**Retractable lap belt for earth-moving machines**

**Who and why**
- Operators of compact earth-moving machines stay alive in a roll-over only if they stay inside the cab's protective frame.
- Loose belts get shut in doors, dragged through mud, and left off. We need a two-point lap belt that winds itself away beside the seat.

**Goals**
- Pulled across the hips and latched in one move, with gloves on.
- Takes up its own slack and holds in every attitude of the machine.
- Opened with one hand. Never seems latched when it isn't.

**Targets**
- Volume: 50,000 a year.
- Strength: 15 kN in the loop, 7.5 kN at each anchorage (ISO 6683).
- Webbing: at least 46 mm wide.
- Reach: at least 1,150 mm between anchor holes, fully drawn out.
- Winding end, with its bolt: within 175 x 125 x 95 mm.
- Mass: 1.1 kg at most, complete.
- Once worn, gives no more than 75 mm before it holds, and keeps holding through 10 g jolts.
- Winding pull: 3 to 10 N when worn with 400 mm or more drawn out. Stows fully unaided.
- Release: 60 N at most when slack, 133 N with 670 N still in the loop. The tongue is pushed out by at least 10 mm.
- A tongue that isn't fully latched comes away under 50 N.

**Fits**
- 7/16-20 UNF bolts at both anchorages, in line with the belt.
- On the winding side, a seat lug up to 40 mm wide and 6 mm thick that reaches up to 17 mm past its hole. The nut takes a 26 mm socket.

**Environment**
- Open cabs: dust, mud, rain, sun, constant shaking.

**Making**
- We press, machine, mould, weld, sew and assemble. Suppliers cover castings, forgings, powder metal, extrusions, springs, rubber, fasteners, textiles, heat treatment and coatings.

## Design

**Where the 7.5 kN goes**

The loop has two legs, so 15 kN in the loop is 7.5 kN through everything between one bolt and the other. I want that path all steel and webbing, with plastic only guiding and covering. The mass limit agrees. The retractor's housing has roughly 40,000 mm² of skin: about 310 g in 1 mm steel, but about 80 g in 2 to 2.5 mm polypropylene. Steel would take the belt past 1.1 kg.

The anchorages lie in line with the belt, so I lay the retractor in line too. Turning the webbing 90 degrees over a bar would make a shorter unit, but at a friction of 0.2 it loses 27% of the winding pull, and there is little to spare.

The webbing is 47 x 1.15 mm polyester, rated 27 kN. Stowed, the anchor holes stand 290 mm apart, so 1,150 mm of reach needs 860 mm on the roll. I take 1,020 mm. On a 20 mm spool that makes ten turns and a roll of 45 mm. A 16 mm spool would shrink the roll's radius by only 0.8 mm, and the spool must also hold a 4 mm anchor pin in a 7 mm pocket.

**Holding without a sensor**

An inertia lock lets the operator lean forward, but its sensor has to tell a slope or a jolt from a roll-over. I choose an automatic lock: once the belt is worn, it winds in but not out. The operator gives up leaning forward.

Two 12-tooth ratchets sit on the spool, outside the walls of a U-shaped frame, and one pawl bar spans both. At 7.5 kN on a roll radius of 19.5 mm, each ratchet takes 73 N m. I estimate 330 MPa on the spool's keys. One ratchet alone would double that, past the roughly 450 MPa that the soft, staked keys bear.

The belt's 3.75 kN and the tooth's 3.65 kN can add up on each bush: 7.4 kN on 19.7 x 4.5 mm is 83 MPa. That would crush acetal, so the bushes are oil-filled sintered iron. The frame is 3.5 mm C45. Its walls run on as flanges beside the bolt, because the webbing pulls up to 19 mm below the base.

The lock has to stay off while the belt is drawn out. A feeler on the full roll holds the pawl clear. As the roll shrinks, a wire that drags on the spool's hub has already put its foot under the pawl. When slack winds in after latching, the wire turns away and the pawl drops. The full roll resets it on stowing. The pawl is fully down once 330 mm are out, inside the 400 mm asked for.

**Winding it in**

The rewind spring is a 0.25 x 11 mm stainless band, about 3 m long, in a 47 mm case. It gives 93.5 N mm stowed and 151 N mm drawn out. The stress at the end is 6 x 151 / (11 x 0.25²) = 1,318 MPa, which is as far as I want to go. Before friction, that pulls 93.5 / 22.6 = 4.1 N stowed.

A released tongue flies back. The grip carries two buffers, 14 mm high over both faces, which land on the flange round a mouth 8.6 mm high, so it can't wedge in the guide.

**A buckle that can't lie**

A hooked tooth would hold itself, but it could also hold when half engaged, and it would fight the release under load. I lean the tooth 6 degrees the other way, so belt tension tends to push it out. A sliding bar over the latch's two ears is what keeps it in. Without the bar home, the tooth lets go at an estimated 22 N.

The bar overlaps the ears by 2.6 mm. The button travels 10 mm: it first draws the bar off, then two 35 degree ramps lift the latch. Its springs need 8.8 N from the bar and 2 x 6.2 N from the button at full stroke, 21 N in all. The ejector starts with 1.22 N/mm x 14.5 mm = 18 N and travels 12.5 mm.

The 3 mm tongue is 42CrMo4. Beside its window two webs of 3.75 mm carry 7,500 / (2 x 3.75 x 3) = 333 MPa, and the 7.8 mm of steel ahead of it bends at up to about 505 MPa. The 21 x 3 mm anchor strap has 7,500 / (9.5 x 3) = 263 MPa beside its bolt hole, and the 9.5 mm rivet 106 MPa in shear.

**Making 50,000 a year**

- Frames, latch, strap and bolt plate come from progressive dies, which asks for holes clear of the bends. The loaded ones are hardened afterwards.
- Ratchets, pawl, tongue and locking bar are blanked flat and hardened.
- The spool has a slot, a pocket, keys and tangs. I have it investment cast with them, and ground only on its journals. These are 19.7 mm in a 20 mm bore, because the bores close when the bushes are pressed in over the spool.
- Shroud and tub are moulded in polypropylene, which suits their snap arms; the buckle covers in ASA for sunlight; the spring case and lock cover in ABS. Small sliding mouldings are acetal. All need draft and even walls.
- The grip is PA6, moulded over the plated tongue.
- The rivet is cold headed, and springs and wire are coiled or formed.
- Bought: webbing, the 7/16 x 1 in grade 8 bolt, M12 washer, 4 x 45 dowel pin, 3 x 30 spring pin and M3 x 12 screws.

**Putting it together**

The spool goes through the frame and the bushes are pressed in over it. Pawl and ratchets follow, and the feeler and the spool's keys are staked. Then come hub, wire, lock cover and pawl spring. The webbing is pinned and wound on. The rewind spring arrives as a closed cassette, wound seven turns and held by a key. The webbing is threaded through the shroud and sewn round the tongue, the key is drawn, and the tub snaps on. The spacer, bolt plate and bolt go in last, with a film ring that keeps the bolt in place until fitting.

In the buckle, strap and frame are riveted first. Pin, ejector, button, greased latch, bar, bracket and springs follow, and the covers are welded round them.

**Against the brief**

- 7.5 kN at each anchorage: not shown yet. The tongue's 505 MPa and the strap's 263 MPa stay below the 900 MPa or so at which hardened 42CrMo4 yields, but the tongue's webbing bar, the pawl and both frames are still to be worked out; then the path as a whole is to be pull tested. By estimate the buckle only just holds 7.5 kN with no friction at all, and over 12 kN at a friction of 0.05. Its margin shouldn't lean on friction, so stronger ears on the latch and a thicker locking bar have to be worked out before production.
- Webbing 47 mm, over the 46 asked: met.
- Reach 290 + 1,020 = 1,310 mm: met.
- Winding end 153 x 112 x 83 mm, within 175 x 125 x 95: met.
- Mass 0.96 kg: met.
- Hold within 75 mm: one tooth is at most 12 mm, plus what the roll tightens; to be tested.
- 10 g jolts: the pawl spring should hold to 13 g, and so against the pawl's own weight in every attitude; to be tested.
- Winding pull of 3 to 10 N: not shown, as the estimate passes too narrowly. A 10 mm band, with 85 N mm stowed and 137 N mm drawn out, would pull 2.7 N with 330 mm out, just over 3 N only from 450 mm, and at most 8.3 N. The 11 mm band adds a tenth to its torque. That gives at least 2.7 + 0.1 x 85 / 22.6 = 3.1 N with 330 mm out, and at most 8.3 + 0.1 x 137 / 10.6 = 9.6 N. Both are close to the limits and rest on guessed friction, so the pull must be measured with 400 mm out and with all of it out; if it strays, the band's size or its winding must change. The last of the belt stows with only 1.6 + 0.1 x 85 / 22.6 = 2.0 N, so full stowing must be tested, also with dirt.
- Release: about 22 N slack, and an estimated 40 N with 670 N in the loop; to be tested.
- One move, one hand, gloves: the mouth is 8.7 x 31 mm for a 3 x 22 mm tongue, and the button 30 mm wide. But a belt that winds back during the pull can lock early; to be tried with gloves.
- Tongue pushed out 12.5 mm, where 10 will do: met.
- False latch under 50 N: 22 N by estimate, but about 40 N if the grease is gone; to be tested.
- Lug, socket and bolts: met. The lug has 7.2 mm of height and 41.4 mm of flat base, and its end passes over the tub's wall. That wall is 15.5 mm from the bolt's axis, and the socket needs 13. The holes are 11.5 mm. Only the retractor's bolt comes with the belt.
- Dirt, rain, sun and shaking: nothing is sealed. The tub has two drains and the covers only keep coarse dirt out. Polypropylene, PA6 and acetal in the sun need UV-stabilised grades; all to be tested.

One weak spot is still open: the plastic guide only leads the webbing. A crash load well across the belt's line bends it aside, so the retractor must be mounted in line. The buyer must tell us how far across a roll-over can pull the belt; if the guide can't bear that, it needs a steel mouth. The guide also needs a fly-back test.

design.py (build123d, millimetres) builds the pieces and their assembly, and ends with product, the parts list, where each made piece names the folder of its shop programs. Its other words: bodies: what moves as one, the first standing still; joins: how the copies of a body hold; joints: a tree, each at 0 in the pose drawn; after: joints that move first; holds_by: the pair that keeps a setting, or hand, or load; stops: copies that meet at the end of a range; couples: gears, screws, belts and cables; followers: pushed along until they touch; springs: their two ends; order: each copy with the way it comes from, and how far; show: about six seconds of the product at work; stands: false if it is held, hung or bolted down; mounted: what a wall, door or bench holds; comes_out: pulls right out; hosted: borne by the machine named in part_of; slings: cloth or cord fast to two bodies; part_of: the larger machine; in_place: wound, tied or threaded where it sits; yearly: how many are made in a year; spec: the ratings, loads, sizes and flows of such a product; turn: leaves its place by turning. Part 1 of 2:

FILE: design.py
"""Retractable lap belt: an automatic locking retractor, a tongue, and an end-release buckle on a steel strap."""
from functools import cache
from math import acos, asin, cos, degrees, radians, sin, tan

from build123d import *


# x runs along the belt from the guide's mouth, and z from the belt's plane. A corner is (u, v) or (u, v, radius).
BELT_Z, DRAFT, PLAY, END_PLAY, RIB_T = 58.5, 1, 0.2, 0.3, 1.2
WEB_W, WEB_T, WEB_PITCH, WEB_FLARE = 47, 1.15, 1.2, 35
WEB_TURNS, WEB_SEAM, WEB_SLOPE = 10, 38, 13

# Shroud and tub
WALL, DECK, RIM, SHROUD_R, SHROUD_Y, TAB_X, TAB_Y = 2.5, 15, -6, 5, 56, 129.5, 31.5
GUIDE_L, GUIDE_Y, GUIDE_TOP = 44, 38.5, 6
SHROUD_PLAN = [(0, GUIDE_Y), (GUIDE_L, GUIDE_Y - 0.5, 8), (53, SHROUD_Y, 13), (109, SHROUD_Y, 22), (135, 25)]
SHROUD_SIDE = [(-9, -20), (-9, GUIDE_TOP), (GUIDE_L, GUIDE_TOP, 8), (60.5, DECK, 18), (150, DECK), (150, -20)]
TAB_PLAN = [(115, TAB_Y), (155, TAB_Y, 14), (141.5, -TAB_Y, 4), (115, -TAB_Y)]
TAB_HOLE, TAB_HOLE_D = (142, 20), 9.5
SLIT = [(131.5, 20.5, 1), (134.5, 20.5, 1), (134.5, 15.3), (137.6, 15.3)]
WINDOW_X, WINDOW_END, WINDOW_W = 45, 56, 71
RIB_FOOT, RIB_CREST, RIB_W = 29, 61, 2.4
RIBS = [((RIB_FOOT, 30.5), (62, 16)), ((RIB_FOOT, 18.5), (66, 3))]
LIP_W, LIP_H, LIP_T, MOUTH_X = 83, 18, 2.5, -1
PASSAGE_W, PASSAGE_H, THROAT_W, THROAT_H = 71, 7.6, 50, 3.4
HOOK_XS, HOOK_W, HOOK_T, HOOK_Z, HOOK_NOSE, BARB = (72, 92), 10, 1.5, -15, 4, 0.8
PEG_XS, PEG_D, PEG_L = (76, 98), 4, 2.5
TUB_WALL, TUB_R, TUB_DRAFT, TUB_REAR, TUB_UPSTAND = 2, 6, 2, 109.5, 47
RECESS_X, RECESS_Y, LUG_GAP = 106, 21.5, 7  # room for a seat's lug up to 40 x 6, and for the socket on its 7/16 nut
DRAIN_X, DRAIN_Y, DRAIN_D = 90, 38, 5
GUSSET = [(TUB_REAR + 1, RIM), (TAB_X, DECK - WALL)]
TUB_SIDE = [(36.5, 4), (63.5, -BELT_Z, 16), (TUB_REAR - 0.9, -BELT_Z, 14), (TUB_REAR + 0.2, 4)]

# Frame and bolt; the wall's outline and its holes are measured from the spool's axis
SPOOL_X, SPOOL_Z = 79, -19
FRAME_T, FRAME_R, FRAME_IN, FRAME_TOP = 3.5, 5.3, 26, DECK - WALL
FRAME_OUT, WALL_TOP = FRAME_IN + FRAME_T, FRAME_TOP - SPOOL_Z
WALL_FRONT, WALL_REAR, WALL_FOOT, FLANGE_END, FLANGE_FOOT = -13, 26.5, -36, 52, 14.5
FRAME_WALL = [(WALL_FRONT, WALL_TOP), (WALL_FRONT, 15, 4), (-24.5, 7, 8), (-24.5, -9, 10), (-12.5, WALL_FOOT, 10), (17, WALL_FOOT, 8),
              (WALL_REAR, -26, 6), (WALL_REAR, FLANGE_FOOT, 4), (FLANGE_END, FLANGE_FOOT, 6), (FLANGE_END, WALL_TOP)]
FRAME_NECK, APRON_W, APRON_L, APRON_NECK, APRON_BEND = 18, 70, 12.5, 4.5, 28
FRAME_TAB = [(SPOOL_X + FLANGE_END, 14, 2), (135, 12, 2)]
APRON_PLAN = [(0, APRON_W / 2, 2), (APRON_L - APRON_NECK, APRON_W / 2, 2), (APRON_L - APRON_NECK, FRAME_NECK, 1.5)]
BOLT_X, BOLT_D, BOLT_L, BOLT_AF, BOLT_HEAD, ANCHOR_D = 121.5, 11.1, 25.4, 15.9, 7.1, 11.5  # 7/16-20 UNF anchorage
PLATE_X, PLATE_END, PLATE_W, PLATE_T, PLATE_R, PLATE_LIP, PLATE_CORNER = 107, 137.3, 30, 2, 2, 3, 5  # the lip ends 1 mm short of the mounting face
SPACER_D, SPACER_BORE, RETAINER_D, RETAINER_BORE, RETAINER_T = 24, 13, 19, 10.6, 0.5
SCREWS, SCREW_D, SCREW_L, SCREW_HEAD_D, SCREW_HEAD = [(22, 19.5), (-10, -27.5)], 3, 12, 5.6, 2.4
SCREW_HOLE, BOSS_D, BOSS_H = 3.4, 7, 9

# Spool
SPOOL_D, JOURNAL_D, JOURNAL_Y, SLOT_W, SLOT_L, PIN_POCKET, PIN_LEDGE, LEDGE_BEVEL = 20, 19.7, 25.5, 3.2, 48, 7, -2, 1
KEY_W, KEY_T, KEY_RS, STAKE, TANG_W, TANG_T, TANG_END = 17, 10, (1, 3.5), 0.6, 7.5, 3.5, 44
BUSH_D, BUSH_GRIP, BUSH_LEAD, BUSH_FLANGE_D, BUSH_FLANGE = 23.5, 0.1, 0.4, 27, 1
PIN_D, PIN_L, PIN_Z = 4, 45, -4.8
RATCHET_T, RATCHET_R, RATCHET_ROOT, TEETH, TOOTH_LAND, TOOTH_HOOK = 3, 22, 18.2, 12, 5, 1.3
RATCHET_Y = FRAME_OUT + BUSH_FLANGE + END_PLAY
KEY_Y = RATCHET_Y + RATCHET_T
HUB_Y = KEY_Y + STAKE
HUB_D, HUB_L, COLLAR_D, HUB_COLLAR = 14, 4, 16, 1
ARBOR_D, ARBOR_L, ARBOR_SLOT, ARBOR_ROOT = 12, 11.2, 1.2, 3.2

# Lock; its sizes are measured from the spool's axis, and turned about it by LOCK_TURN.
# The full roll (radius 22) lifts the pawl by PAWL_UP. From 20.5 the wire's foot passes under it, and PAWL_SPARE leaves room up to 24.7:
# that takes webbing from 1.0 to 1.4 thick, with its sewn lap. The pawl is fully down once 330 mm are drawn out.
LOCK_TURN, PAWL_PIVOT, PAWL_UP, PAWL_SPARE, PAWL_DOWN = 15, (15.25, -24.6), 14, 17, 11
PAWL_T, PAWL_W, PAWL_WAIST, PAWL_FLOAT = 2.5, 16, 10, 0.9  # the float at each end takes up the lean of the frame's walls
FEELER_L, FEELER_T, NOSE_H, NOSE_W, STUD_Y, STUD_D, STUD_HEAD_D, STUD_HEAD = 30, 1.3, 3, 3, 9, 2.9, 4.6, 1
WIRE_D, WIRE_R, WIRE_GRIP, WIRE_WRAP, FOOT_R, FOOT_ARC, FOOT_END, WIRE_SWING = 0.8, 2.4, 0.1, 270, 22.4, 26, -156, 85
STOP_R, STOP_D, STOP_H, FENCE_H, SEAT_U, SEAT_V, SEAT_Y, SEAT_PEG = 15, 3.5, 3.8, 2.2, -8, -8, 34, 1.5  # the seat is measured from the pawl's pivot
SIDE_WALL, SIDE_R, LOCK_DEPTH, CASE_DEPTH = 1.5, 26, 9.5, 6
SIDE_LOBE = [(3.5, 10), (3.5, -3, 3), (-2.5, SEAT_V - SIDE_WALL, 3), (-17, SEAT_V - SIDE_WALL, 3), (-25, 14)]  # likewise

BAND_T, BAND_W, BAND_COILS, BAND_PITCH, BAND_HOOK, BAND_TIP, BAND_TAIL = 0.25, 11, 30, 0.48, 1.2, 1.5, 4
CASE_BORE, CHAMBER, CASE_GAP, SHIM_D, SHIM_BORE, SHIM_T = 47, 11.6, (-3, -0.5), 46, 13, 0.25
CASE_HOLE, LID_STEP, LID_PIN, LID_PIN_D = 9.2, 0.5, (8.5, 0), 2.5
CASE_Y = FRAME_OUT + CASE_DEPTH + SIDE_WALL

# Tongue and grip
TONGUE_T, BLADE_Y, TONGUE_TIP, TIP_BEVEL, TIP_ANGLE = 3, 11, -68.5, 0.6, 20
TONGUE_PLAN = [(TONGUE_TIP, BLADE_Y, 4), (-46, BLADE_Y, 6), (-34.6, 13.2, 3), (-34.2, 18, 6), (-29.2, 34.5, 2), (-22, 32.5, 12), (-4, 32.5, 6)]
TONGUE_SLOT = [(-22.5, 24.8, 3), (-14, 24.8, 2.5), (-18.5, 16, 8)]  # its ends widen to ease the stress
GRIP_H, GRIP_R, BAR_H, BAR_FRONT, BAR_REAR, GRIP_SLOT, GRIP_BEVEL = 4.75, 1.2, 2.6, -19.7, -2.8, -21.5, 2
GRIP_PLAN = [(-28, 24, 3), (-32.5, 28, 3), (-32.5, 40, 1.6), (-23, 33.5, 12), (-6, 34, 1.6), (-5, 31, 1), (3, 31)]
BUFFER_X, BUFFER_Y, BUFFER_H = -4.5, 30.5, 7

# Buckle; x runs from the front of the button
BUCKLE_X, STROKE = -32, 10
COVER_WALL, COVER_FRONT, COVER_REAR, COVER_FOOT, BODY_Y, BODY_R, HEAD_R, SEAM_H = 2.2, -3.5, -87, -9, 24, 5.5, 4, 1.5
BODY_PLAN = [(COVER_REAR, 19, 6.5), (-50, BODY_Y, 220), (-20, 22)]
HEAD_PLAN = [(-34.5, 16.5, 6), (-23, 25.5, 8), (-9.5, 24, 8), (COVER_FRONT, 18.5, 5)]
BODY_SIDE = [(-95, -20), (-95, 14), (-52, 22.5, 130), (0, 20.5), (0, -20)]
HEAD_SIDE = [(-45, -20), (-45, 22.8), (-19, 22.8, 45), (5, 14), (5, -20)]
NOTCH = [(-17.5, 8, 5), (-6, 15.2, 3), (3, 15.2)]
GROOVE_XS, LINE_W, LINE_DEPTH, LINE_L, PANEL_X, PANEL_L, PANEL_W = (-58, -51), 1.2, 0.7, 39, -42.5, 12, 29
CH_T, CH_R, CH_IN, CH_FLOOR, CH_FRONT, CH_REAR, CH_TOP = 2, 3, 13.25, -1.7, -17, -80.5, 18
CH_OUT, CH_UNDER = CH_IN + CH_T, CH_FLOOR - CH_T
LATCH_T, LATCH_R, LATCH_Y, LATCH_CORNER, LATCH_LIFT = 2.5, 4, 13, 0.6, 15.5
EAR_X, EAR_W, EAR_ANGLE, EAR_RELIEF = -42.3, 3.75, 60, 2.5
PIVOT_X, PIVOT_Z, LUG_REAR, LUG_FRONT, LUG_PLAY, NOTCH_FOOT, NOTCH_ROOF = -56.5, 6.75, -57.5, -53.5, 0.3, 5.2, 8.9
TOOTH_X, TOOTH_W, TOOTH_TIP, TOOTH_LEAN, TOOTH_SWING, WINDOW_L = -32.6, 12.5, -5.5, 6, 1.5, 7.5  # the swing is the room ahead of its tip
LOCK_X, LOCK_W, LOCK_T, LOCK_Y, LOCK_Z, TANG_L, TANG_Y = -34.7, 6.3, 2, 19.9, 13.9, 3.5, 1.7
BRACKET_X, BRACKET_T, BRACKET_TOP, SPIGOT_L, RETURN_Y, RETURN_Z = -57.9, 3.8, 17, 3, 17.4, 7.7
POCKET_Z, POCKET_PITCH, POCKET_SIZE = 11, 12, (8.5, 10.5)
GUIDE_PIN, GUIDE_PIN_D, GUIDE_PIN_L, GUIDE_PIN_T, GUIDE_PIN_GRIP = (-21, 3.2), 3, 30, 0.6, 0.08
EJECTOR_Y, KEEL_X, KEEL_L, KEEL_Y, FOOT_Y, FOOT_T, THROW, EJECTOR_SEAT, EJECTOR_BEVEL = 10, -47, 3.5, 3.5, 5.5, 1.5, 12.5, -60, 0.8
RIVET_X, RIVET_D, RIVET_HOLE, RIVET_HEAD_D, RIVET_HEAD, RIVET_EDGE = -72.5, 9.5, 9.7, 14.5, 2.5, 12
UPPER_RIB_X, ARM_RIB, RAIL, SILL_X, REST_X = -45, (-42.5, -30), (-42, -13), -21, -27.3  # the covers' ribs
FUNNEL_L, FUNNEL_H, FUNNEL_Y, LEAD_Y, BUTTON_LEAD_Y = 5.5, 2.5, 15.5, 7, 4.5  # the mouth narrows from 8.7 x 31 to the tongue's size
STRAP_W, STRAP_T, STRAP_R, STRAP_KINK, STRAP_BEND, STRAP_EYE, STRAP_END, STRAP_END_R, STRAP_NOSE_R = 21, 3, 6, -118, 8, 18, 13.5, 9, 4
BUTTON_Z, BUTTON_WALL, ARM_IN, ARM_OUT, ARM_TOP, ARM_END, ROOF_END = 2, 1.8, 15.6, 17.9, 16, -41, -19.5
BUTTON_PLAN = [(-50, ARM_OUT), (-7.5, ARM_OUT, 2), (COVER_FRONT - COVER_WALL, 16.3), (COVER_FRONT - COVER_WALL, 15), (-2.8, 15, 2), (0, 6, 18)]
BUTTON_FACE = [(2, 7.5), (-9, 17, 10), (ROOF_END, 19.2)]
FINGER_Y, FINGER_T, FINGER_Z, FINGER_RAMP = 11, 2, 4.9, [(-37, 5.7), (-27, 12.7), (ROOF_END + 0.2, 18)]

# The button takes 22 N, and up to 40 N with 670 N in the belt's loop
# Coil springs: wire, outside diameter, active coils, free length, fitted length
LOCK_SPRING = 0.5, 5.5, 9, 23, LOCK_X - LOCK_W - BRACKET_X
BUTTON_SPRING = 0.4, 4, 11, 19.5, ARM_END - BRACKET_X
EJECTOR_SPRING = 0.7, 6, 13, 27.5, KEEL_X - EJECTOR_SEAT
PAWL_SPRING = 0.4, 5, 8, 18, -SEAT_V  # holds the pawl in its teeth up to 13 g, and short of the wire's foot up to 18 g


def mirrored(half):
    """The corners of an outline that is symmetric about its first axis."""
    return [*half, *((u, -v, *r) for u, v, *r in reversed(half))]


def oblong(u0, u1, v0, v1, *radius):
    return [(u0, v0, *radius), (u0, v1, *radius), (u1, v1, *radius), (u1, v0, *radius)]


def polar(radius, angle):
    return radius * cos(radians(angle)), radius * sin(radians(angle))


def outline(corners, inset=0):
    points = [corner[:2] for corner in corners]
    clockwise = sum(a[0] * b[1] - a[1] * b[0] for a, b in zip(points, points[1:] + points[:1])) < 0
    with BuildSketch() as sketch:
        Polygon(*(points[::-1] if clockwise else points), align=None)
        for u, v, *radius in corners:
            if radius:
                fillet(sketch.vertices().sort_by_distance((u, v, 0))[0], *radius)
        if inset:
            offset(amount=-inset, kind=Kind.INTERSECTION)
    return sketch.sketch


def level(z):
    return Plane.XY.offset(z)


def drafted(plan, height, angle=DRAFT, mode=Mode.ADD):
    """Extrudes a sketch with draft; a negative angle widens it."""
    solids = []
    for face in plan.faces():
        base = Plane(face.center(), z_dir=face.normal_at() * height)
        prism = Solid.extrude(face, base.z_dir * abs(height))
        solids.append(prism.draft([f for f in prism.faces() if abs(f.normal_at().dot(base.z_dir)) < 0.5], base, angle))
    return add(solids, mode=mode)


def across(face, half_width=70, mode=Mode.INTERSECT):
    """Extrudes a side view to both sides of the belt's middle."""
    return extrude(Plane.XZ * face, half_width, both=True, mode=mode)


def centre_line(start, heading, moves, aside=0):
    """A line of straights (a length) and arcs (angle, radius; positive to the left)."""
    way = Vector(polar(1, heading))
    place = Vector(start) + Vector(polar(aside, heading + 90))
    with BuildLine() as line:
        for move in moves:
            if isinstance(move, tuple):
                edge = JernArc(place, way, move[1] - aside * move[0] / abs(move[0]), move[0])
            else:
                edge = Line(place, place + way * move)
            place, way = edge @ 1, edge % 1
    return line.wire()


def band(start, heading, moves, thickness):
    """The edge view of a strip that follows a centre line."""
    left, right = (centre_line(start, heading, moves, side * thickness / 2) for side in (1, -1))
    with BuildSketch() as sketch:
        with BuildLine():
            add([left, right])
            Line(left @ 0, right @ 0)
            Line(left @ 1, right @ 1)
        make_face()
    return sketch.sketch


def jog(rise, angle, radius):
    """The moves of an S that steps to the left by rise, and the length that it takes up."""
    slant = (abs(rise) - 2 * radius * (1 - cos(radians(angle)))) / sin(radians(angle))
    turn = angle * rise / abs(rise)
    return [(turn, radius), slant, (-turn, radius)], 2 * radius * sin(radians(angle)) + slant * cos(radians(angle))


def channel(inside, thickness, radius, height):
    """The end view of a U that stands on v = 0."""
    arc, leg = (90, radius + thickness / 2), height - radius - thickness
    return band((-inside - thickness / 2, height), -90, [leg, arc, 2 * (inside - radius), arc, leg], thickness)


def spigot(spring):
    """The diameter of the spigot that centres a coil spring."""
    return spring[1] - 2 * spring[0] - 2 * PLAY


# Shroud

@cache
def shroud_body(inset=0):
    """The outside of shroud and guide, or the room that lies inset within it."""
    with BuildPart() as body:
        drafted(level(RIM) * outline(mirrored(SHROUD_PLAN), inset), DECK - RIM + 1)
        across(outline(SHROUD_SIDE, inset))
        top = body.faces().filter_by(lambda f: f.normal_at().Z > 0.5)
        fillet([e for e in top.edges() if abs(e.center().Y) > 1], SHROUD_R - inset)
        if inset:
            across(outline([(WINDOW_X, RIM), (WINDOW_X + 0.5, DECK), (150, DECK), (150, RIM)]))
    return body.part


@cache
def shroud_ribs():
    with BuildPart() as ribs:
        with BuildSketch(level(GUIDE_TOP - WALL), mode=Mode.PRIVATE) as plan:
            for side in (1, -1):
                for (x0, y0), (x1, y1) in RIBS:
                    SlotArc(Edge.make_line((x0, side * y0), (x1, side * y1)), RIB_W)
        drafted(plan.sketch, DECK)
        across(outline([(RIB_FOOT - 2, 0), (RIB_FOOT - 2, GUIDE_TOP - 0.5), (RIB_CREST, DECK - 0.2), (TAB_X, DECK - 0.2), (TAB_X, 0)]))
    return ribs.part


@cache
def shroud_openings():
    """The window between the ribs, the slit for the bolt plate's lip, and the holes."""
    with BuildPart() as openings:
        drafted(level(GUIDE_TOP - WALL) * outline(oblong(WINDOW_X, WINDOW_END, -WINDOW_W / 2, WINDOW_W / 2)), DECK, -DRAFT)
        add(shroud_ribs(), mode=Mode.SUBTRACT)
        with BuildSketch(level(FRAME_TOP)):
            add(outline(mirrored(SLIT)))
            with Locations((BOLT_X, 0)):
                Circle(SPACER_D / 2 + PLAY)
            with Locations(TAB_HOLE):
                Circle(TAB_HOLE_D / 2)
        extrude(amount=WALL + 1)
    return openings.part


@cache
def shroud_passage():
    with BuildPart() as passage:
        with BuildSketch(Plane.YZ.offset(MOUTH_X), mode=Mode.PRIVATE) as plan:
            RectangleRounded(PASSAGE_W, PASSAGE_H, 3)
        drafted(plan.sketch, WINDOW_X - WALL - MOUTH_X)
        with BuildSketch(Plane.YZ.offset(MOUTH_X)):  # the mouth flares
            RectangleRounded(LIP_W - 4, PASSAGE_H + 1, 3.5)
        with BuildSketch(Plane.YZ.offset(MOUTH_X + LIP_T)):
            RectangleRounded(PASSAGE_W - 0.5, PASSAGE_H - 0.5, 3)
        loft()
        with BuildSketch(Plane.YZ.offset(WINDOW_X - WALL)):
            SlotOverall(THROAT_W, THROAT_H)
        extrude(amount=WALL + 0.5)
    return passage.part


def hook():
    """A snap arm on the inside of the shroud's skirt."""
    y, tip = SHROUD_Y - WALL, HOOK_Z - HOOK_NOSE
    catch = SHROUD_Y - TUB_WALL + (HOOK_Z - RIM) * tan(radians(TUB_DRAFT)) + BARB
    with BuildPart() as arm:
        side = [(y - HOOK_T - 0.4, DECK - 2), (y + 0.5, DECK - 3), (y + 0.5, RIM), (y, RIM), (y, HOOK_Z),
                (catch, HOOK_Z), (catch - 0.1, HOOK_Z - 1), (y - 0.2, tip), (y - HOOK_T + 0.2, tip)]
        extrude(Plane.YZ * outline(side), HOOK_W, both=True)
        across(outline([(-HOOK_W / 2 - 0.6, DECK), (HOOK_W / 2 + 0.6, DECK), (HOOK_W / 2, tip), (-HOOK_W / 2, tip)]))
    return arm.part


def make_shroud():
    with BuildPart() as shroud:
        add(shroud_body())
        add(shroud_ribs())
        add(shroud_body(WALL), mode=Mode.SUBTRACT)
        # The skirts run out as gussets beside the tab
        across(outline([*GUSSET, (TAB_X, DECK + 1), (150, DECK + 1), (150, RIM)]), mode=Mode.SUBTRACT)
        extrude(level(FRAME_TOP) * outline(TAB_PLAN), WALL)
        with BuildPart():  # the mouth's flange
            y, z = LIP_W / 2, LIP_H / 2
            face = [(-y, -z, 3), (-y + 0.3, z, 8), (y - 0.3, z, 8), (y, -z, 3)]
            extrude(Plane.YZ.offset(MOUTH_X) * outline(face), LIP_T)
            across(outline([(MOUTH_X, -z), (MOUTH_X, z), (MOUTH_X + LIP_T - 0.8, z), (MOUTH_X + LIP_T, RIM), (MOUTH_X + LIP_T - 0.5, -z)]))
        add(shroud_passage(), mode=Mode.SUBTRACT)
        add(shroud_openings(), mode=Mode.SUBTRACT)
        with Locations(*(Location((x, 0, 0), turn) for x in HOOK_XS for turn in (0, 180))):
            add(hook())
        with Locations(*((x, 0, FRAME_TOP) for x in PEG_XS)):
            Cylinder(PEG_D / 2, PEG_L, align=(Align.CENTER, Align.CENTER, Align.MAX))
    return shroud.part


@cache
def tub_body(inset=0):
    with BuildPart() as body:
        plan = [(RIB_FOOT + 1, GUIDE_Y), *SHROUD_PLAN[1:]]
        drafted(level(RIM) * outline(mirrored(plan), inset), -BELT_Z, TUB_DRAFT)
        across(outline(TUB_SIDE, inset))
        sides = body.faces().filter_by(lambda f: abs(f.normal_at().Y) < 0.01 and f.normal_at().Z < 0.5)
        fillet([e for e in sides.edges() if abs(e.center().Y) > 30], TUB_R - inset)
        recess = oblong(RECESS_X - inset, BOLT_X, -RECESS_Y - inset, RECESS_Y + inset, 2 + inset)
        drafted(level(RIM) * outline(recess), -BELT_Z, -DRAFT, mode=Mode.SUBTRACT)
    return body.part


def tub_windows():
    with BuildPart() as windows:
        with BuildSketch(Plane.XZ.offset(SHROUD_Y - 5)):
            with Locations(*((x, HOOK_Z + PLAY) for x in HOOK_XS)):
                Rectangle(HOOK_W + 1, HOOK_NOSE + 2 * PLAY, align=(Align.CENTER, Align.MAX))
        extrude(amount=6)
        mirror(about=Plane.XZ)
    return windows.part

def tub_drains():
    with BuildPart() as drains, Locations((DRAIN_X, 0, -BELT_Z)), GridLocations(0, 2 * DRAIN_Y, 1, 2):
        Cylinder(DRAIN_D / 2, TUB_WALL + 1, align=(Align.CENTER, Align.CENTER, Align.MIN))
    return drains.part

def make_tub():
    with BuildPart() as tub:
        add(tub_body())
        add([tub_body(TUB_WALL), tub_windows(), tub_drains()], mode=Mode.SUBTRACT)
        # The rear wall stands up beside the frame's flanges; between them the seat's lug passes over it
        for x, y0, y1, top in ((TUB_REAR, -TUB_UPSTAND, -FRAME_OUT - 0.5, FRAME_TOP), (TUB_REAR, FRAME_OUT + 0.5, TUB_UPSTAND, FRAME_TOP),
                               (RECESS_X, 2 - RECESS_Y, RECESS_Y - 2, FRAME_TOP - FRAME_T - LUG_GAP)):
            drafted(level(RIM) * outline(oblong(x - TUB_WALL, x, y0, y1)), top - PLAY - RIM, 0.7)
        rib = SPOOL_Z + WALL_FOOT - END_PLAY
        with BuildSketch(level(rib), mode=Mode.PRIVATE) as plan:  # a rib under the frame's walls keeps the shroud from lifting
            with Locations((SPOOL_X, 0)):
                Rectangle(RIB_T, 2 * (FRAME_OUT - PLAY))
        drafted(plan.sketch, TUB_WALL / 2 - BELT_Z - rib, -DRAFT)
    return tub.part


# Frame and mounting

APRON_MOVES = [1.6, (APRON_BEND, FRAME_R + FRAME_T / 2), APRON_L]


def pawl_place(turn=PAWL_UP):
    """Where the pawl lies in the plane of a wall."""
    return Rot(Z=LOCK_TURN) * Pos(PAWL_PIVOT) * Rot(Z=turn)


def pawl_window():
    """The corners of the sector that the pawl rocks in; the locked pawl bears flat on its rear edge."""
    rear, front, top, up = END_PLAY, -PAWL_W - 0.5, PAWL_T + PLAY, PAWL_UP + PAWL_SPARE
    points = [(up, front, -PLAY, 0.6), ((up - PAWL_DOWN) / 2, front - 2, PAWL_T / 2, 14), (-PAWL_DOWN, front, top, 0.6), (-PAWL_DOWN, rear, top, 0.5), (-PAWL_DOWN, rear, -0.1, 0.5)]
    return [(*tuple((pawl_place(turn) * Pos(u, v)).position)[:2], r) for turn, u, v, r in points]


def make_frame():
    """A U whose walls run on as flanges beside the bolt, since the webbing pulls up to 19 mm below the base."""
    x, underside = SPOOL_X + WALL_FRONT, FRAME_TOP - FRAME_T
    with BuildPart() as frame:
        with BuildSketch(Plane.XZ) as wall:
            with Locations((SPOOL_X, SPOOL_Z)):
                add(outline(FRAME_WALL))
                add(outline(pawl_window()), mode=Mode.SUBTRACT)
                Circle(BUSH_D / 2, mode=Mode.SUBTRACT)
                with Locations(*SCREWS):
                    Circle(SCREW_D / 2, mode=Mode.SUBTRACT)
        extrude(amount=FRAME_OUT, both=True)
        top = Plane((0, 0, FRAME_TOP), x_dir=(0, -1, 0), z_dir=(1, 0, 0))
        extrude(top * channel(FRAME_IN, FRAME_T, FRAME_R, BELT_Z + DECK), 150, mode=Mode.INTERSECT)
        flat = FRAME_IN - FRAME_R
        base = [(x - APRON_MOVES[0], FRAME_NECK), (x, FRAME_NECK, 1.5), (x, flat), (SPOOL_X + FLANGE_END, flat), *FRAME_TAB]
        extrude(level(underside) * outline(mirrored(base)), FRAME_T)
        # The apron closes the shroud's window over the webbing
        start = (x, underside + FRAME_T / 2)
        across(band(start, 180, APRON_MOVES, FRAME_T), FRAME_NECK, Mode.ADD)
        end = centre_line(start, 180, APRON_MOVES) @ 1
        with BuildSketch(Plane((end.X, 0, end.Y), x_dir=(1, 0, 0)).rotated((0, -APRON_BEND, 0))):
            add(outline(mirrored([*APRON_PLAN, (APRON_L, FRAME_NECK)])))
        extrude(amount=FRAME_T / 2, both=True)
        with Locations((BOLT_X, 0, FRAME_TOP)):
            Hole(ANCHOR_D / 2, FRAME_T)
        with Locations(*((x, 0, FRAME_TOP) for x in PEG_XS)):
            Hole((PEG_D + PLAY) / 2, FRAME_T)
    return frame.part


PLATE_MOVES = [PLATE_END - PLATE_T - PLATE_R - PLATE_X, (-90, PLATE_R + PLATE_T / 2), PLATE_LIP]


def make_bolt_plate():
    x = PLATE_X - BOLT_X
    with BuildPart() as plate:
        across(band((x, PLATE_T / 2), 0, PLATE_MOVES, PLATE_T), PLATE_W / 2, Mode.ADD)
        fillet(plate.edges().filter_by(Axis.Z).group_by(Axis.X)[0], PLATE_CORNER)
        fillet(plate.edges().filter_by(Axis.X).group_by(Axis.Z)[0], PLATE_T)
        Hole(ANCHOR_D / 2)
    return plate.part


def make_bolt():
    with BuildPart() as bolt:
        with BuildSketch():
            RegularPolygon(BOLT_AF / 2, 6, major_radius=False)
        extrude(amount=BOLT_HEAD)
        with BuildSketch(Plane.XZ):
            Polygon((BOLT_AF / 2, BOLT_HEAD), (BOLT_AF, BOLT_HEAD), (BOLT_AF, BOLT_HEAD - BOLT_AF / 2 * tan(radians(30))), align=None)
        revolve(axis=Axis.Z, mode=Mode.SUBTRACT)
        Cylinder(BOLT_D / 2, BOLT_L, align=(Align.CENTER, Align.CENTER, Align.MAX))
        chamfer(bolt.edges().sort_by(Axis.Z)[0], 0.8)
    return bolt.part


def ring(outside, bore, height):
    with BuildPart() as piece:
        with BuildSketch():
            Circle(outside / 2)
            Circle(bore / 2, mode=Mode.SUBTRACT)
        extrude(amount=height)
    return piece.part


def make_spacer():
    return ring(SPACER_D, SPACER_BORE, WALL)


def make_bolt_retainer():
    return ring(RETAINER_D, RETAINER_BORE, RETAINER_T)


def make_screw():
    # A locking patch holds it against shaking
    with BuildPart() as screw:
        with BuildSketch(Plane.XZ):
            r, head = SCREW_D / 2, SCREW_HEAD_D / 2
            add(outline([(0, -SCREW_L), (r - 0.35, -SCREW_L), (r, 0.35 - SCREW_L), (r, 0), (head, 0), (head, SCREW_HEAD, 1.3), (0, SCREW_HEAD)]))
        revolve(axis=Axis.Z)
    return screw.part


# Spool

def key_plan(grow=0):
    """The key for a ratchet. Two opposite corners are well rounded, so that a wheel won't go on back to front."""
    u, v, (tight, full) = KEY_W / 2 + grow, KEY_T / 2 + grow, KEY_RS
    return [(u, v, tight + grow), (-u, v, full + grow), (-u, -v, tight + grow), (u, -v, full + grow)]


RATCHET_HOLE = key_plan(END_PLAY / 2)


def make_spool(staked=True, stock=0):
    """Locked, it passes 73 N m to each ratchet at the rated load. stock: what is ground off its journals."""
    with BuildSketch() as tang:
        RectangleRounded(TANG_W, TANG_T, 0.5)
    key, swollen, head = (outline(key_plan(grow)) for grow in (0, END_PLAY / 2, END_PLAY / 2 + STAKE))
    upset = ((swollen.area - key.area) * RATCHET_T + (head.area - tang.sketch.area) * STAKE) / (key.area - tang.sketch.area)
    with BuildPart() as spool:
        Cylinder(SPOOL_D / 2, 2 * JOURNAL_Y, rotation=(90, 0, 0))
        Cylinder(JOURNAL_D / 2, 2 * RATCHET_Y, rotation=(90, 0, 0))
        if stock:
            with GridLocations(0, JOURNAL_Y + RATCHET_Y, 1, 2):
                Cylinder(JOURNAL_D / 2 + stock, RATCHET_Y - JOURNAL_Y, rotation=(90, 0, 0))
        if staked:  # each key is upset: it fills its ratchet's hole and spreads over the face
            extrude(Plane.XZ * swollen, KEY_Y, both=True)
            for side in (1, -1):
                extrude(Plane.XZ.offset(side * KEY_Y) * head, side * STAKE)
        else:
            extrude(Plane.XZ * key, KEY_Y + upset, both=True)
        extrude(Plane.XZ * tang.sketch, HUB_Y + HUB_L - END_PLAY)  # tangs for hub and arbor
        extrude(Plane.XZ * tang.sketch, -TANG_END)
        with BuildSketch(level(PIN_LEDGE)) as slot:  # the webbing's slot, flared at both mouths
            RectangleRounded(SLOT_W, SLOT_L, 1.2)
        extrude(amount=SPOOL_D, mode=Mode.SUBTRACT)
        drafted(Pos(Z=SPOOL_D / 2 - 1.5 - PIN_LEDGE) * slot.sketch, 2, -35, mode=Mode.SUBTRACT)
        flare = [(PIN_LEDGE, SLOT_W / 2 + LEDGE_BEVEL), (PIN_LEDGE + LEDGE_BEVEL, SLOT_W / 2)]
        across(outline([(x, z) for z, x in mirrored(flare)]), SLOT_L / 2 - 0.5, Mode.SUBTRACT)
        with BuildSketch(level(PIN_LEDGE)):  # the anchor pin's pocket
            RectangleRounded(PIN_POCKET, SLOT_L, 1.2)
        extrude(amount=-SPOOL_D, mode=Mode.SUBTRACT)
    return spool.part


def make_bush():
    """Oil-filled iron, pressed into the frame's wall over the spool, whose journal leaves room for the bore to close."""
    bore, r = SPOOL_D / 2, (BUSH_D + BUSH_GRIP) / 2
    with BuildPart() as bush:
        with BuildSketch(Plane.XZ):
            Polygon((bore, -FRAME_T), (r - BUSH_LEAD, -FRAME_T), (r, BUSH_LEAD - FRAME_T), (r, 0), (BUSH_FLANGE_D / 2, 0),
                    (BUSH_FLANGE_D / 2, BUSH_FLANGE), (bore, BUSH_FLANGE), align=None)
        revolve(axis=Axis.Z)
    return bush.part


def ratchet_teeth():
    corners = []
    for tooth in range(TEETH):
        face = LOCK_TURN - 90 + tooth * 360 / TEETH - 0.7
        corners += [(*polar(RATCHET_R, face - TOOTH_HOOK - TOOTH_LAND), 2), (*polar(RATCHET_R, face - TOOTH_HOOK), 0.5), (*polar(RATCHET_ROOT, face), 0.5)]
    return corners


def make_ratchet():
    with BuildPart() as ratchet:
        with BuildSketch():
            add(outline(ratchet_teeth()))
            add(outline(RATCHET_HOLE), mode=Mode.SUBTRACT)
        extrude(amount=RATCHET_T)
    return ratchet.part


def keyed_hub(diameter, length, collar=0):
    """A hub that fits on a tang of the spool."""
    with BuildPart() as hub:
        if collar:
            Cylinder(COLLAR_D / 2, collar, align=(Align.CENTER, Align.CENTER, Align.MIN))
        with BuildSketch(level(collar), mode=Mode.PRIVATE) as plan:
            Circle(diameter / 2)
        drafted(plan.sketch, length - collar, 0.5)
        with BuildSketch(level(length), mode=Mode.PRIVATE) as plan:
            RectangleRounded(TANG_W + END_PLAY, TANG_T + END_PLAY, 0.5)
        drafted(plan.sketch, -length, -0.5, mode=Mode.SUBTRACT)
    return hub.part


def make_friction_hub():
    return keyed_hub(HUB_D, HUB_L, HUB_COLLAR)


def make_arbor():
    """Captive between the case's floor and its lid. The band's inner end hooks into its slot, and the winding key into the end of its hole."""
    r, face, back = ARBOR_D / 2, BAND_T / 2, BAND_T / 2 - ARBOR_SLOT
    with BuildPart() as arbor:
        add(keyed_hub(ARBOR_D, ARBOR_L))
        slot = [(back, -ARBOR_ROOT), (face, -ARBOR_ROOT), (face, 1 - r), (ARBOR_SLOT, -r - 0.3), (back, -r - 0.3)]
        drafted(outline(slot), ARBOR_L, -0.5, mode=Mode.SUBTRACT)
    return arbor.part


def make_anchor_pin():
    with BuildPart() as pin:
        Cylinder(PIN_D / 2, PIN_L, align=(Align.CENTER, Align.CENTER, Align.MIN))
        chamfer(pin.edges().filter_by(GeomType.CIRCLE), 0.4)
    return pin.part


# Lock

def pawl_plan():
    lock, spring = PAWL_FLOAT - FRAME_OUT - LOCK_DEPTH, FRAME_OUT + CASE_DEPTH - PAWL_FLOAT
    return [(0, lock, 1.5), (-PAWL_W, lock, 0.8), (-PAWL_W, -FRAME_IN, 1.3), (-PAWL_WAIST, -FRAME_IN, 1.5),
            (-PAWL_WAIST, FRAME_IN, 1.5), (-PAWL_W, FRAME_IN, 1.3), (-PAWL_W, spring, 0.8), (0, spring, 1.5)]


STUDS = [(-PAWL_WAIST / 2, y) for y in (-STUD_Y, STUD_Y)]


def make_pawl():
    """It rocks on its lower rear edge. A half-sheared peg holds the end of its spring."""
    with BuildPart() as pawl:
        extrude(outline(pawl_plan()), PAWL_T)
        with Locations(*STUDS):
            Hole((STUD_D + 0.1) / 2)
        for z, mode in ((0, Mode.ADD), (PAWL_T, Mode.SUBTRACT)):
            with Locations((SEAT_U, -SEAT_Y, z)):
                Cylinder(spigot(PAWL_SPRING) / 2, SEAT_PEG, align=(Align.CENTER, Align.CENTER, Align.MAX), mode=mode)
    return pawl.part


def make_feeler(staked=True):
    """A shoe whose round nose rides on the roll; its two studs are staked under the pawl."""
    shank = PAWL_T if staked else PAWL_T + STUD_HEAD * (STUD_HEAD_D / STUD_D) ** 2
    with BuildPart() as feeler:
        extrude(outline(oblong(-PAWL_WAIST, -1, -FEELER_L / 2, FEELER_L / 2)), FEELER_T)
        across(outline([(-PAWL_WAIST, 0), (-PAWL_WAIST, NOSE_H, 1.4), (NOSE_W - PAWL_WAIST, NOSE_H, 1.4), (NOSE_W - PAWL_WAIST, 0)]), FEELER_L / 2, Mode.ADD)
        with Locations(*STUDS):
            Cylinder(STUD_D / 2, shank, align=(Align.CENTER, Align.CENTER, Align.MAX))
            if staked:
                with Locations((0, 0, -PAWL_T)):
                    Cylinder(STUD_HEAD_D / 2, STUD_HEAD, align=(Align.CENTER, Align.CENTER, Align.MAX))
    return feeler.part


WRAP_R = HUB_D / 2 + WIRE_D / 2 - WIRE_GRIP
HEEL, KNEE = degrees(asin(WIRE_R / (FOOT_R - WIRE_R))), degrees(asin(WIRE_R / (WRAP_R + WIRE_R)))
WIRE_LEG = WIRE_R / tan(radians(HEEL)) - WIRE_R / tan(radians(KNEE))
WIRE_MOVES = [(-FOOT_ARC, FOOT_R), (-90 - HEEL, WIRE_R), WIRE_LEG, (KNEE - 90, WIRE_R), *2 * [(WIRE_WRAP / 2, WRAP_R)]]


def make_control_wire():
    """Its loop drags on the dry hub, and is wound so that it eases as the webbing winds in and grips as it is drawn out. Its foot is greased.

    At rest the foot stands 65 degrees, over two teeth, short of the pawl, so a jolt of the pawl doesn't let it under.
    """
    path = centre_line(polar(FOOT_R, FOOT_END), FOOT_END - 90, WIRE_MOVES)
    with BuildPart() as wire:
        with BuildSketch(Plane(path @ 0, z_dir=path % 0)):
            Circle(WIRE_D / 2)
        sweep(path=path)
    return wire.part


def side_plan(inset=0):
    """The outline of the covers on the frame's walls: round the ratchet, with a lobe over the pawl."""
    with BuildSketch() as plan:
        Circle(SIDE_R - inset)
        add(pawl_place() * outline(SIDE_LOBE, inset))
    return plan.sketch


def side_cover(depth, way):
    """A shallow cup with two screw bosses, open toward the frame's wall."""
    with BuildPart() as cover:
        drafted(side_plan(), way * (depth + SIDE_WALL))
        with BuildSketch(mode=Mode.PRIVATE) as plan:
            for screw in map(Vector, SCREWS):
                SlotCenterPoint(screw * 0.9, screw, BOSS_D)
        drafted(plan.sketch, way * BOSS_H, 0.6)
        drafted(side_plan(SIDE_WALL), way * depth, mode=Mode.SUBTRACT)
        with BuildSketch(mode=Mode.PRIVATE) as plan:
            with Locations(*SCREWS):
                Circle(SCREW_HOLE / 2)
        drafted(plan.sketch, way * BOSS_H, -0.6, mode=Mode.SUBTRACT)
    return cover.part


def spring_window():
    """The opening through which the pawl spring is set on its two pegs, and seen to sit."""
    half, z = PAWL_SPRING[1] / 2 + END_PLAY, SEAT_Y - FRAME_OUT
    with BuildPart() as window:
        drafted(level(z) * pawl_place() * outline(oblong(SEAT_U - half, SEAT_U + half, SEAT_V, -PLAY)), LOCK_DEPTH + SIDE_WALL - z, -0.6)
    return window.part


def make_lock_cover():
    leg, aside = FOOT_END - FOOT_ARC - HEEL + LOCK_TURN, degrees(asin((STOP_D + WIRE_D) / 2 / STOP_R))
    with BuildPart() as cover:
        add(side_cover(LOCK_DEPTH, 1))
        add(spring_window(), mode=Mode.SUBTRACT)
        with BuildSketch(level(LOCK_DEPTH)):  # stops of the control wire
            with Locations(polar(STOP_R, leg - aside), polar(STOP_R, leg + WIRE_SWING + aside)):
                Circle(STOP_D / 2)
        extrude(amount=-STOP_H)
        with Locations((0, 0, LOCK_DEPTH - FENCE_H)):  # a fence keeps its foot from slipping past the pawl's end
            add(ring(2 * STOP_R + RIB_T, 2 * STOP_R - RIB_T, FENCE_H))
        with Locations(pawl_place() * Pos(SEAT_U, SEAT_V - 0.5, SEAT_Y - FRAME_OUT) * Rot(X=-90)):  # the pawl spring's peg
            Cone(spigot(PAWL_SPRING) / 2, spigot(PAWL_SPRING) / 2 - 0.4, SPIGOT_L, align=(Align.CENTER, Align.CENTER, Align.MIN))
    return cover.part


# Rewind spring

BAND_R0, BAND_R1 = (ARBOR_D + BAND_T) / 2, (CASE_BORE - BAND_T) / 2 - 0.25
BAND_ENTRY = degrees(asin(BAND_HOOK / (BAND_R0 - BAND_HOOK)))
BAND_START = (0, BAND_HOOK / tan(radians(BAND_ENTRY)) - BAND_TIP)
# Stowed, two open coils lead from the arbor to a pack against the case; the band winds solid after 12 turns, and the belt takes 10
BAND_PACK = BAND_R1 - BAND_PITCH * (BAND_COILS - 2)
BAND_RADII = [*(BAND_R0 + (BAND_PACK - BAND_R0) * half / 4 for half in range(1, 4)), *(BAND_PACK + BAND_PITCH * half / 2 for half in range(2 * BAND_COILS - 3))]
BAND_MOVES = [BAND_TIP, (-90 - BAND_ENTRY, BAND_HOOK), (BAND_ENTRY - 180, BAND_R0), *((-180, r) for r in BAND_RADII), (180, BAND_HOOK), BAND_TAIL]


def make_rewind_spring():
    with BuildPart() as spring:
        extrude(band(BAND_START, 90, BAND_MOVES, BAND_T), BAND_W / 2, both=True)
    return spring.part


def make_spring_case():
    floor, height = -CASE_DEPTH - SIDE_WALL, CHAMBER + LID_STEP
    with BuildPart() as case:
        add(side_cover(CASE_DEPTH, -1))
        with BuildSketch(level(floor), mode=Mode.PRIVATE) as plan:
            Circle(CASE_BORE / 2 + SIDE_WALL + 0.1)
        drafted(plan.sketch, -height, 0.6)
        with BuildSketch(level(floor), mode=Mode.PRIVATE) as plan:
            Circle(CASE_BORE / 2)
            add(outline(oblong(*CASE_GAP, -SIDE_R, -CASE_BORE / 2 + 1)))  # the band's outer end hooks round this gap
        drafted(plan.sketch, -height, -0.6, mode=Mode.SUBTRACT)
        Hole(CASE_HOLE / 2)
    return case.part


def make_spring_lid():
    """Welded on the case. A key winds the arbor through its middle, and is pinned in the small hole until the case is screwed to the frame."""
    with BuildPart() as lid:
        with BuildSketch():
            Circle(CASE_BORE / 2)
        extrude(amount=-LID_STEP)
        with BuildSketch(level(-LID_STEP)):
            Circle(CASE_BORE / 2 + SIDE_WALL)
        extrude(amount=LID_STEP - SIDE_WALL)
        Hole(CASE_HOLE / 2)
        with Locations(LID_PIN):
            Hole(LID_PIN_D / 2)
    return lid.part


def make_shim():
    return ring(SHIM_D, SHIM_BORE, SHIM_T)


# Webbing and tongue

WEB_LAYER = WEB_PITCH / 2
WEB_WRAP = SPOOL_D / 2 + WEB_LAYER
ROLL_TOP = WEB_WRAP + WEB_TURNS * WEB_PITCH


def make_webbing_roll():
    """The wound part of the webbing, from its sewn loop round the anchor pin."""
    eye, tail = (PIN_D + WEB_PITCH) / 2, SPOOL_D / 2 - 2
    neck, entry = degrees(acos((WEB_LAYER + 1) / (eye + 1))), degrees(asin((WEB_LAYER + 2) / (WEB_WRAP - 2)))
    neck_z = PIN_Z + (eye + 1) * sin(radians(neck))
    anchor = [tail - neck_z, (neck, 1), (-180 - 2 * neck, eye), (neck, 1), (WEB_WRAP - 2) * cos(radians(entry)) - neck_z, (90 + entry, 2)]
    turns = [(180 - entry, WEB_WRAP), *((180, WEB_WRAP + half * WEB_LAYER) for half in range(1, 2 * WEB_TURNS))]
    with BuildPart() as roll:
        across(band((WEB_LAYER, tail), -90, anchor + turns, WEB_T), WEB_W / 2, Mode.ADD)
    return roll.part


def make_webbing():
    """The same webbing from the top of the roll, through the guide and round the tongue's bar."""
    descent, run = jog(SPOOL_Z + ROLL_TOP - WEB_LAYER, WEB_SLOPE, ROLL_TOP)
    spread, flare = jog(-BAR_H, WEB_FLARE, 3)
    flat = BAR_REAR - BAR_FRONT - BAR_H - 1
    loop = [*spread, flat, (180, BAR_H + WEB_LAYER), flat, *jog(BAR_H, WEB_FLARE, 3)[0], WEB_SEAM]
    with BuildPart() as webbing:
        across(band((0, ROLL_TOP), 180, [*descent, SPOOL_X - run - flare - BAR_REAR + 1, *loop], WEB_T), WEB_W / 2, Mode.ADD)
    return webbing.part


LATCH_BEND = LATCH_R + LATCH_T / 2

TOOTH_ROOT = PIVOT_Z - LATCH_BEND

def tooth_face(z, side):
    """The x of the latch tooth's front (1) or rear (-1) face at height z; its tip leans toward the mouth."""
    return TOOTH_X + (LATCH_BEND + side * LATCH_T / 2) / cos(radians(TOOTH_LEAN)) + (TOOTH_ROOT - z) * tan(radians(TOOTH_LEAN))


CATCH_X = BUCKLE_X + tooth_face(TONGUE_T / 2, -1) - 0.1
TONGUE_WINDOW = oblong(CATCH_X, CATCH_X + WINDOW_L, -TOOTH_W / 2 - 1, TOOTH_W / 2 + 1, 0.8)


def make_tongue():
    with BuildPart() as tongue:
        with BuildSketch():
            add(outline(mirrored(TONGUE_PLAN)))
            add(outline(mirrored(TONGUE_SLOT)), mode=Mode.SUBTRACT)
            add(outline(TONGUE_WINDOW), mode=Mode.SUBTRACT)
        extrude(amount=TONGUE_T / 2, both=True)
        for side in (1, -1):  # its nose is bevelled on both faces
            z = side * TONGUE_T / 2
            across(outline([(TONGUE_TIP, z - side * TIP_BEVEL), (TONGUE_TIP, z), (TONGUE_TIP + TIP_BEVEL / tan(radians(TIP_ANGLE)), z)]), mode=Mode.SUBTRACT)
    return tongue.part


def make_tongue_grip():
    with BuildPart() as grip:
        drafted(outline(mirrored(GRIP_PLAN)), GRIP_H, 2)
        fillet(grip.edges().group_by(Axis.Z)[-1], GRIP_R)
        with BuildPart() as buffers:  # they stop the tongue on the guide's flange, and keep it out of the mouth
            drafted(outline(oblong(BUFFER_X, 3, -BUFFER_Y, BUFFER_Y)), BUFFER_H, 2)
            fillet(buffers.edges().group_by(Axis.Z)[-1], GRIP_R)
        drafted(outline(oblong(GRIP_SLOT, 6, -SLOT_L / 2, SLOT_L / 2, 1.5)), BUFFER_H, -2, mode=Mode.SUBTRACT)
        drafted(level(GRIP_H - GRIP_BEVEL) * outline(oblong(GRIP_SLOT, BAR_REAR, 2 - SLOT_L / 2, SLOT_L / 2 - 2)), GRIP_BEVEL + 0.1, -45, mode=Mode.SUBTRACT)
        drafted(outline(oblong(MOUTH_X, 6, -LIP_W / 2, LIP_W / 2)), BUFFER_H, -0.6, mode=Mode.SUBTRACT)
        mirror(about=Plane.XY)
        bar = [(BAR_FRONT, BAR_H, BAR_H - 0.5), (BAR_REAR, BAR_H, 1.2)]
        across(outline(mirrored(bar)), SLOT_L / 2 + 1, Mode.ADD)
        add(make_tongue(), mode=Mode.SUBTRACT)
    return grip.part


# Buckle

BRACKET_REAR = BRACKET_X - BRACKET_T
CH_WALL = [(CH_REAR, CH_UNDER), (CH_REAR, 7, 2), (-74, 7, 4), (-66, CH_TOP - 3, 1), (BRACKET_REAR - PLAY, CH_TOP - 3, 1), (BRACKET_REAR - PLAY, NOTCH_FOOT, 0.5),
           (LUG_FRONT + LUG_PLAY, NOTCH_FOOT, 0.5), (LUG_FRONT + LUG_PLAY, NOTCH_ROOF, 0.5), (LUG_REAR - PLAY + 0.3, NOTCH_ROOF, 1), (LUG_REAR - PLAY + 0.3, CH_TOP, 1),
           (-31, CH_TOP, 2), (-27, 8, 3), (CH_FRONT, 8, 1), (CH_FRONT, CH_UNDER)]
CH_TAIL = [(CH_REAR, 9, 1), (RIVET_X - RIVET_EDGE, 8, 2)]
LOCK_SLOT = oblong(LOCK_X - LOCK_W - STROKE - 0.5, LOCK_X + 0.5, LOCK_Z - LOCK_T / 2 - PLAY, LOCK_Z + LOCK_T / 2 + PLAY, 0.5)
TOOTH_SLOT = oblong(tooth_face(CH_FLOOR, -1) - 0.4, tooth_face(TOOTH_TIP, 1) + TOOTH_SWING, -TOOTH_W / 2 - 0.75, TOOTH_W / 2 + 0.75, 0.5)
EJECTOR_SLOT = mirrored([(EJECTOR_SEAT + TANG_L, TANG_Y, 1), (EJECTOR_SEAT, TANG_Y, 0.5), (EJECTOR_SEAT, FOOT_Y + 0.5, 1), (KEEL_X - 1.5, FOOT_Y + 0.5, 0.5),
                         (KEEL_X - 1.5, KEEL_Y + PLAY, 1), (KEEL_X + KEEL_L + THROW, KEEL_Y + PLAY, 0.5)])


def make_buckle_frame():
    with BuildPart() as frame:
        with BuildSketch(Plane.XZ):
            add(outline(CH_WALL))
            add(outline(LOCK_SLOT), mode=Mode.SUBTRACT)
            with Locations(GUIDE_PIN):
                Circle(GUIDE_PIN_D / 2, mode=Mode.SUBTRACT)
        extrude(amount=CH_OUT, both=True)
        extrude(Plane.YZ * Pos(0, CH_UNDER) * channel(CH_IN, CH_T, CH_R, CH_TOP - CH_UNDER + 1), CH_REAR, mode=Mode.INTERSECT)
        extrude(level(CH_UNDER) * outline(mirrored([(RIVET_X, CH_IN - CH_R), (CH_REAR, CH_IN - CH_R), *CH_TAIL])), CH_T)
        with BuildSketch(level(CH_UNDER)):
            add([outline(TOOTH_SLOT), outline(EJECTOR_SLOT)])
            with Locations((RIVET_X, 0)):
                Circle(RIVET_HOLE / 2)
        extrude(amount=CH_T, mode=Mode.SUBTRACT)
    return frame.part


TOOTH_L = (TOOTH_ROOT - TOOTH_TIP + LATCH_R * sin(radians(TOOTH_LEAN))) / cos(radians(TOOTH_LEAN))
EAR_RISE, EAR_IN = LOCK_Z - LOCK_T / 2 - PLAY - PIVOT_Z - LATCH_T / 2, LATCH_Y - EAR_W
TOOTH_MOVES = [TOOTH_X - EAR_X, (TOOTH_LEAN - 90, LATCH_BEND), TOOTH_L]
EAR_MOVES = [(EAR_ANGLE, LATCH_BEND), (EAR_RISE - LATCH_R * (1 - cos(radians(EAR_ANGLE)))) / sin(radians(EAR_ANGLE))]


def latch_plan(ear_end=EAR_X, tooth_end=EAR_X, *radius):
    """Half of the latch's plate, with its ears and its tooth's arm laid flat."""
    return [(LUG_REAR, CH_OUT, 0.8), (LUG_FRONT, CH_OUT, 0.8), (LUG_FRONT, LATCH_Y, 0.5), (ear_end, LATCH_Y, *radius), (ear_end, EAR_IN, *radius),
            (EAR_X - EAR_RELIEF, EAR_IN, 1.4), (EAR_X - EAR_RELIEF, TOOTH_W / 2, 1.4), (tooth_end, TOOTH_W / 2, *radius)]


def make_latch():
    """The locking bar runs up its two ears to close it, then lies over their tips. Barred, it can rise by only 2 degrees.

    Unbarred, the greased, leaning tooth cams out under a pull of less than 22 N, so the buckle can't seem latched when it isn't.
    Its lugs bear a light pull; under the rated load the tooth springs forward onto the frame's floor, and is long enough to stay in it.
    """
    with BuildPart() as latch:
        across(band((EAR_X, PIVOT_Z), 0, EAR_MOVES, LATCH_T), LATCH_Y, Mode.ADD)
        Box(-2 * LUG_REAR, 2 * EAR_IN, 2 * CH_TOP, mode=Mode.SUBTRACT)
        fillet(latch.edges().filter_by(lambda e: abs(e.length - LATCH_T) < 0.01).group_by(Axis.Z)[-1], LATCH_CORNER)
        extrude(level(PIVOT_Z) * outline(mirrored(latch_plan())), LATCH_T / 2, both=True)
        across(band((EAR_X, PIVOT_Z), 0, TOOTH_MOVES, LATCH_T), TOOTH_W / 2, Mode.ADD)
        fillet(latch.edges().filter_by(lambda e: abs(e.length - LATCH_T) < 0.01).group_by(Axis.Z)[0], LATCH_CORNER)
    return latch.part


LOCK_PLAN = mirrored([(-LOCK_W - TANG_L, TANG_Y, 1), (-LOCK_W, TANG_Y, 0.5), (-LOCK_W, LOCK_Y, 1), (0, LOCK_Y, 1)])


def make_locking_bar():
    with BuildPart() as bar:
        extrude(outline(LOCK_PLAN), LOCK_T / 2, both=True)
    return bar.part


def make_guide_pin():
    """A slotted spring pin, as it sits squeezed in its holes."""
    with BuildPart() as pin:
        add(ring(GUIDE_PIN_D + GUIDE_PIN_GRIP, GUIDE_PIN_D - 2 * GUIDE_PIN_T, GUIDE_PIN_L))
        Box(PLAY, GUIDE_PIN_D, GUIDE_PIN_L, align=(Align.CENTER, Align.MIN, Align.MIN), mode=Mode.SUBTRACT)
    return pin.part


def make_rear_bracket():
    """Closes the latch's notches and seats three springs; its z points to the buckle's mouth."""
    foot, wing = NOTCH_FOOT + 0.1, RETURN_Y + BUTTON_SPRING[1] / 2
    half = [(foot - 1.2, CH_IN - PLAY), (foot, CH_IN - PLAY), (foot, wing, 0.5), (RETURN_Z + 3, wing, 2), (BRACKET_TOP, CH_OUT, 2)]
    with BuildPart() as bracket:
        drafted(outline(mirrored(half)), -BRACKET_T, 0.6)
        with BuildSketch(level(-BRACKET_T), mode=Mode.PRIVATE) as plan:
            with Locations((POCKET_Z, 0)), GridLocations(0, POCKET_PITCH, 1, 2):
                RectangleRounded(*POCKET_SIZE, 1)
        drafted(plan.sketch, BRACKET_T - 2, mode=Mode.SUBTRACT)
        with BuildSketch(mode=Mode.PRIVATE) as plan:
            with Locations((LOCK_Z, 0)):
                Circle(spigot(LOCK_SPRING) / 2)
            with Locations((RETURN_Z, RETURN_Y), (RETURN_Z, -RETURN_Y)):
                Circle(spigot(BUTTON_SPRING) / 2)
        drafted(plan.sketch, SPIGOT_L, 5)
    return bracket.part


def make_ejector():
    """An H that runs in the floor's slot; its z points to the buckle's mouth."""
    top, bottom, nose, crest = CH_FLOOR + PLAY / 2, CH_UNDER - PLAY, TONGUE_TIP - BUCKLE_X - KEEL_X, TONGUE_T / 2
    with BuildPart() as ejector:
        drafted(outline(oblong(top, crest, -EJECTOR_Y, EJECTOR_Y, 0.5)), nose, 0.5)
        # Its nose is bevelled, to take the tooth over from the tongue's bevel when a half-inserted tongue is drawn back
        across(outline([(crest - EJECTOR_BEVEL, nose), (crest, nose), (crest, nose - EJECTOR_BEVEL / tan(radians(TIP_ANGLE)))]), mode=Mode.SUBTRACT)
        drafted(outline(mirrored([(bottom - FOOT_T, FOOT_Y), (bottom, FOOT_Y), (bottom, KEEL_Y), (0, KEEL_Y)])), KEEL_L, 0.6)
        with BuildSketch(mode=Mode.PRIVATE) as plan:
            with Locations((CH_FLOOR - CH_T / 2, 0)):
                Circle(spigot(EJECTOR_SPRING) / 2)
        drafted(plan.sketch, -SPIGOT_L, 5)
        with Locations((CH_FLOOR - CH_T / 2, 0)):
            Hole(1)
    return ejector.part


def make_coil(spring):
    return ring(spring[1], spring[1] - 2 * spring[0], spring[4])
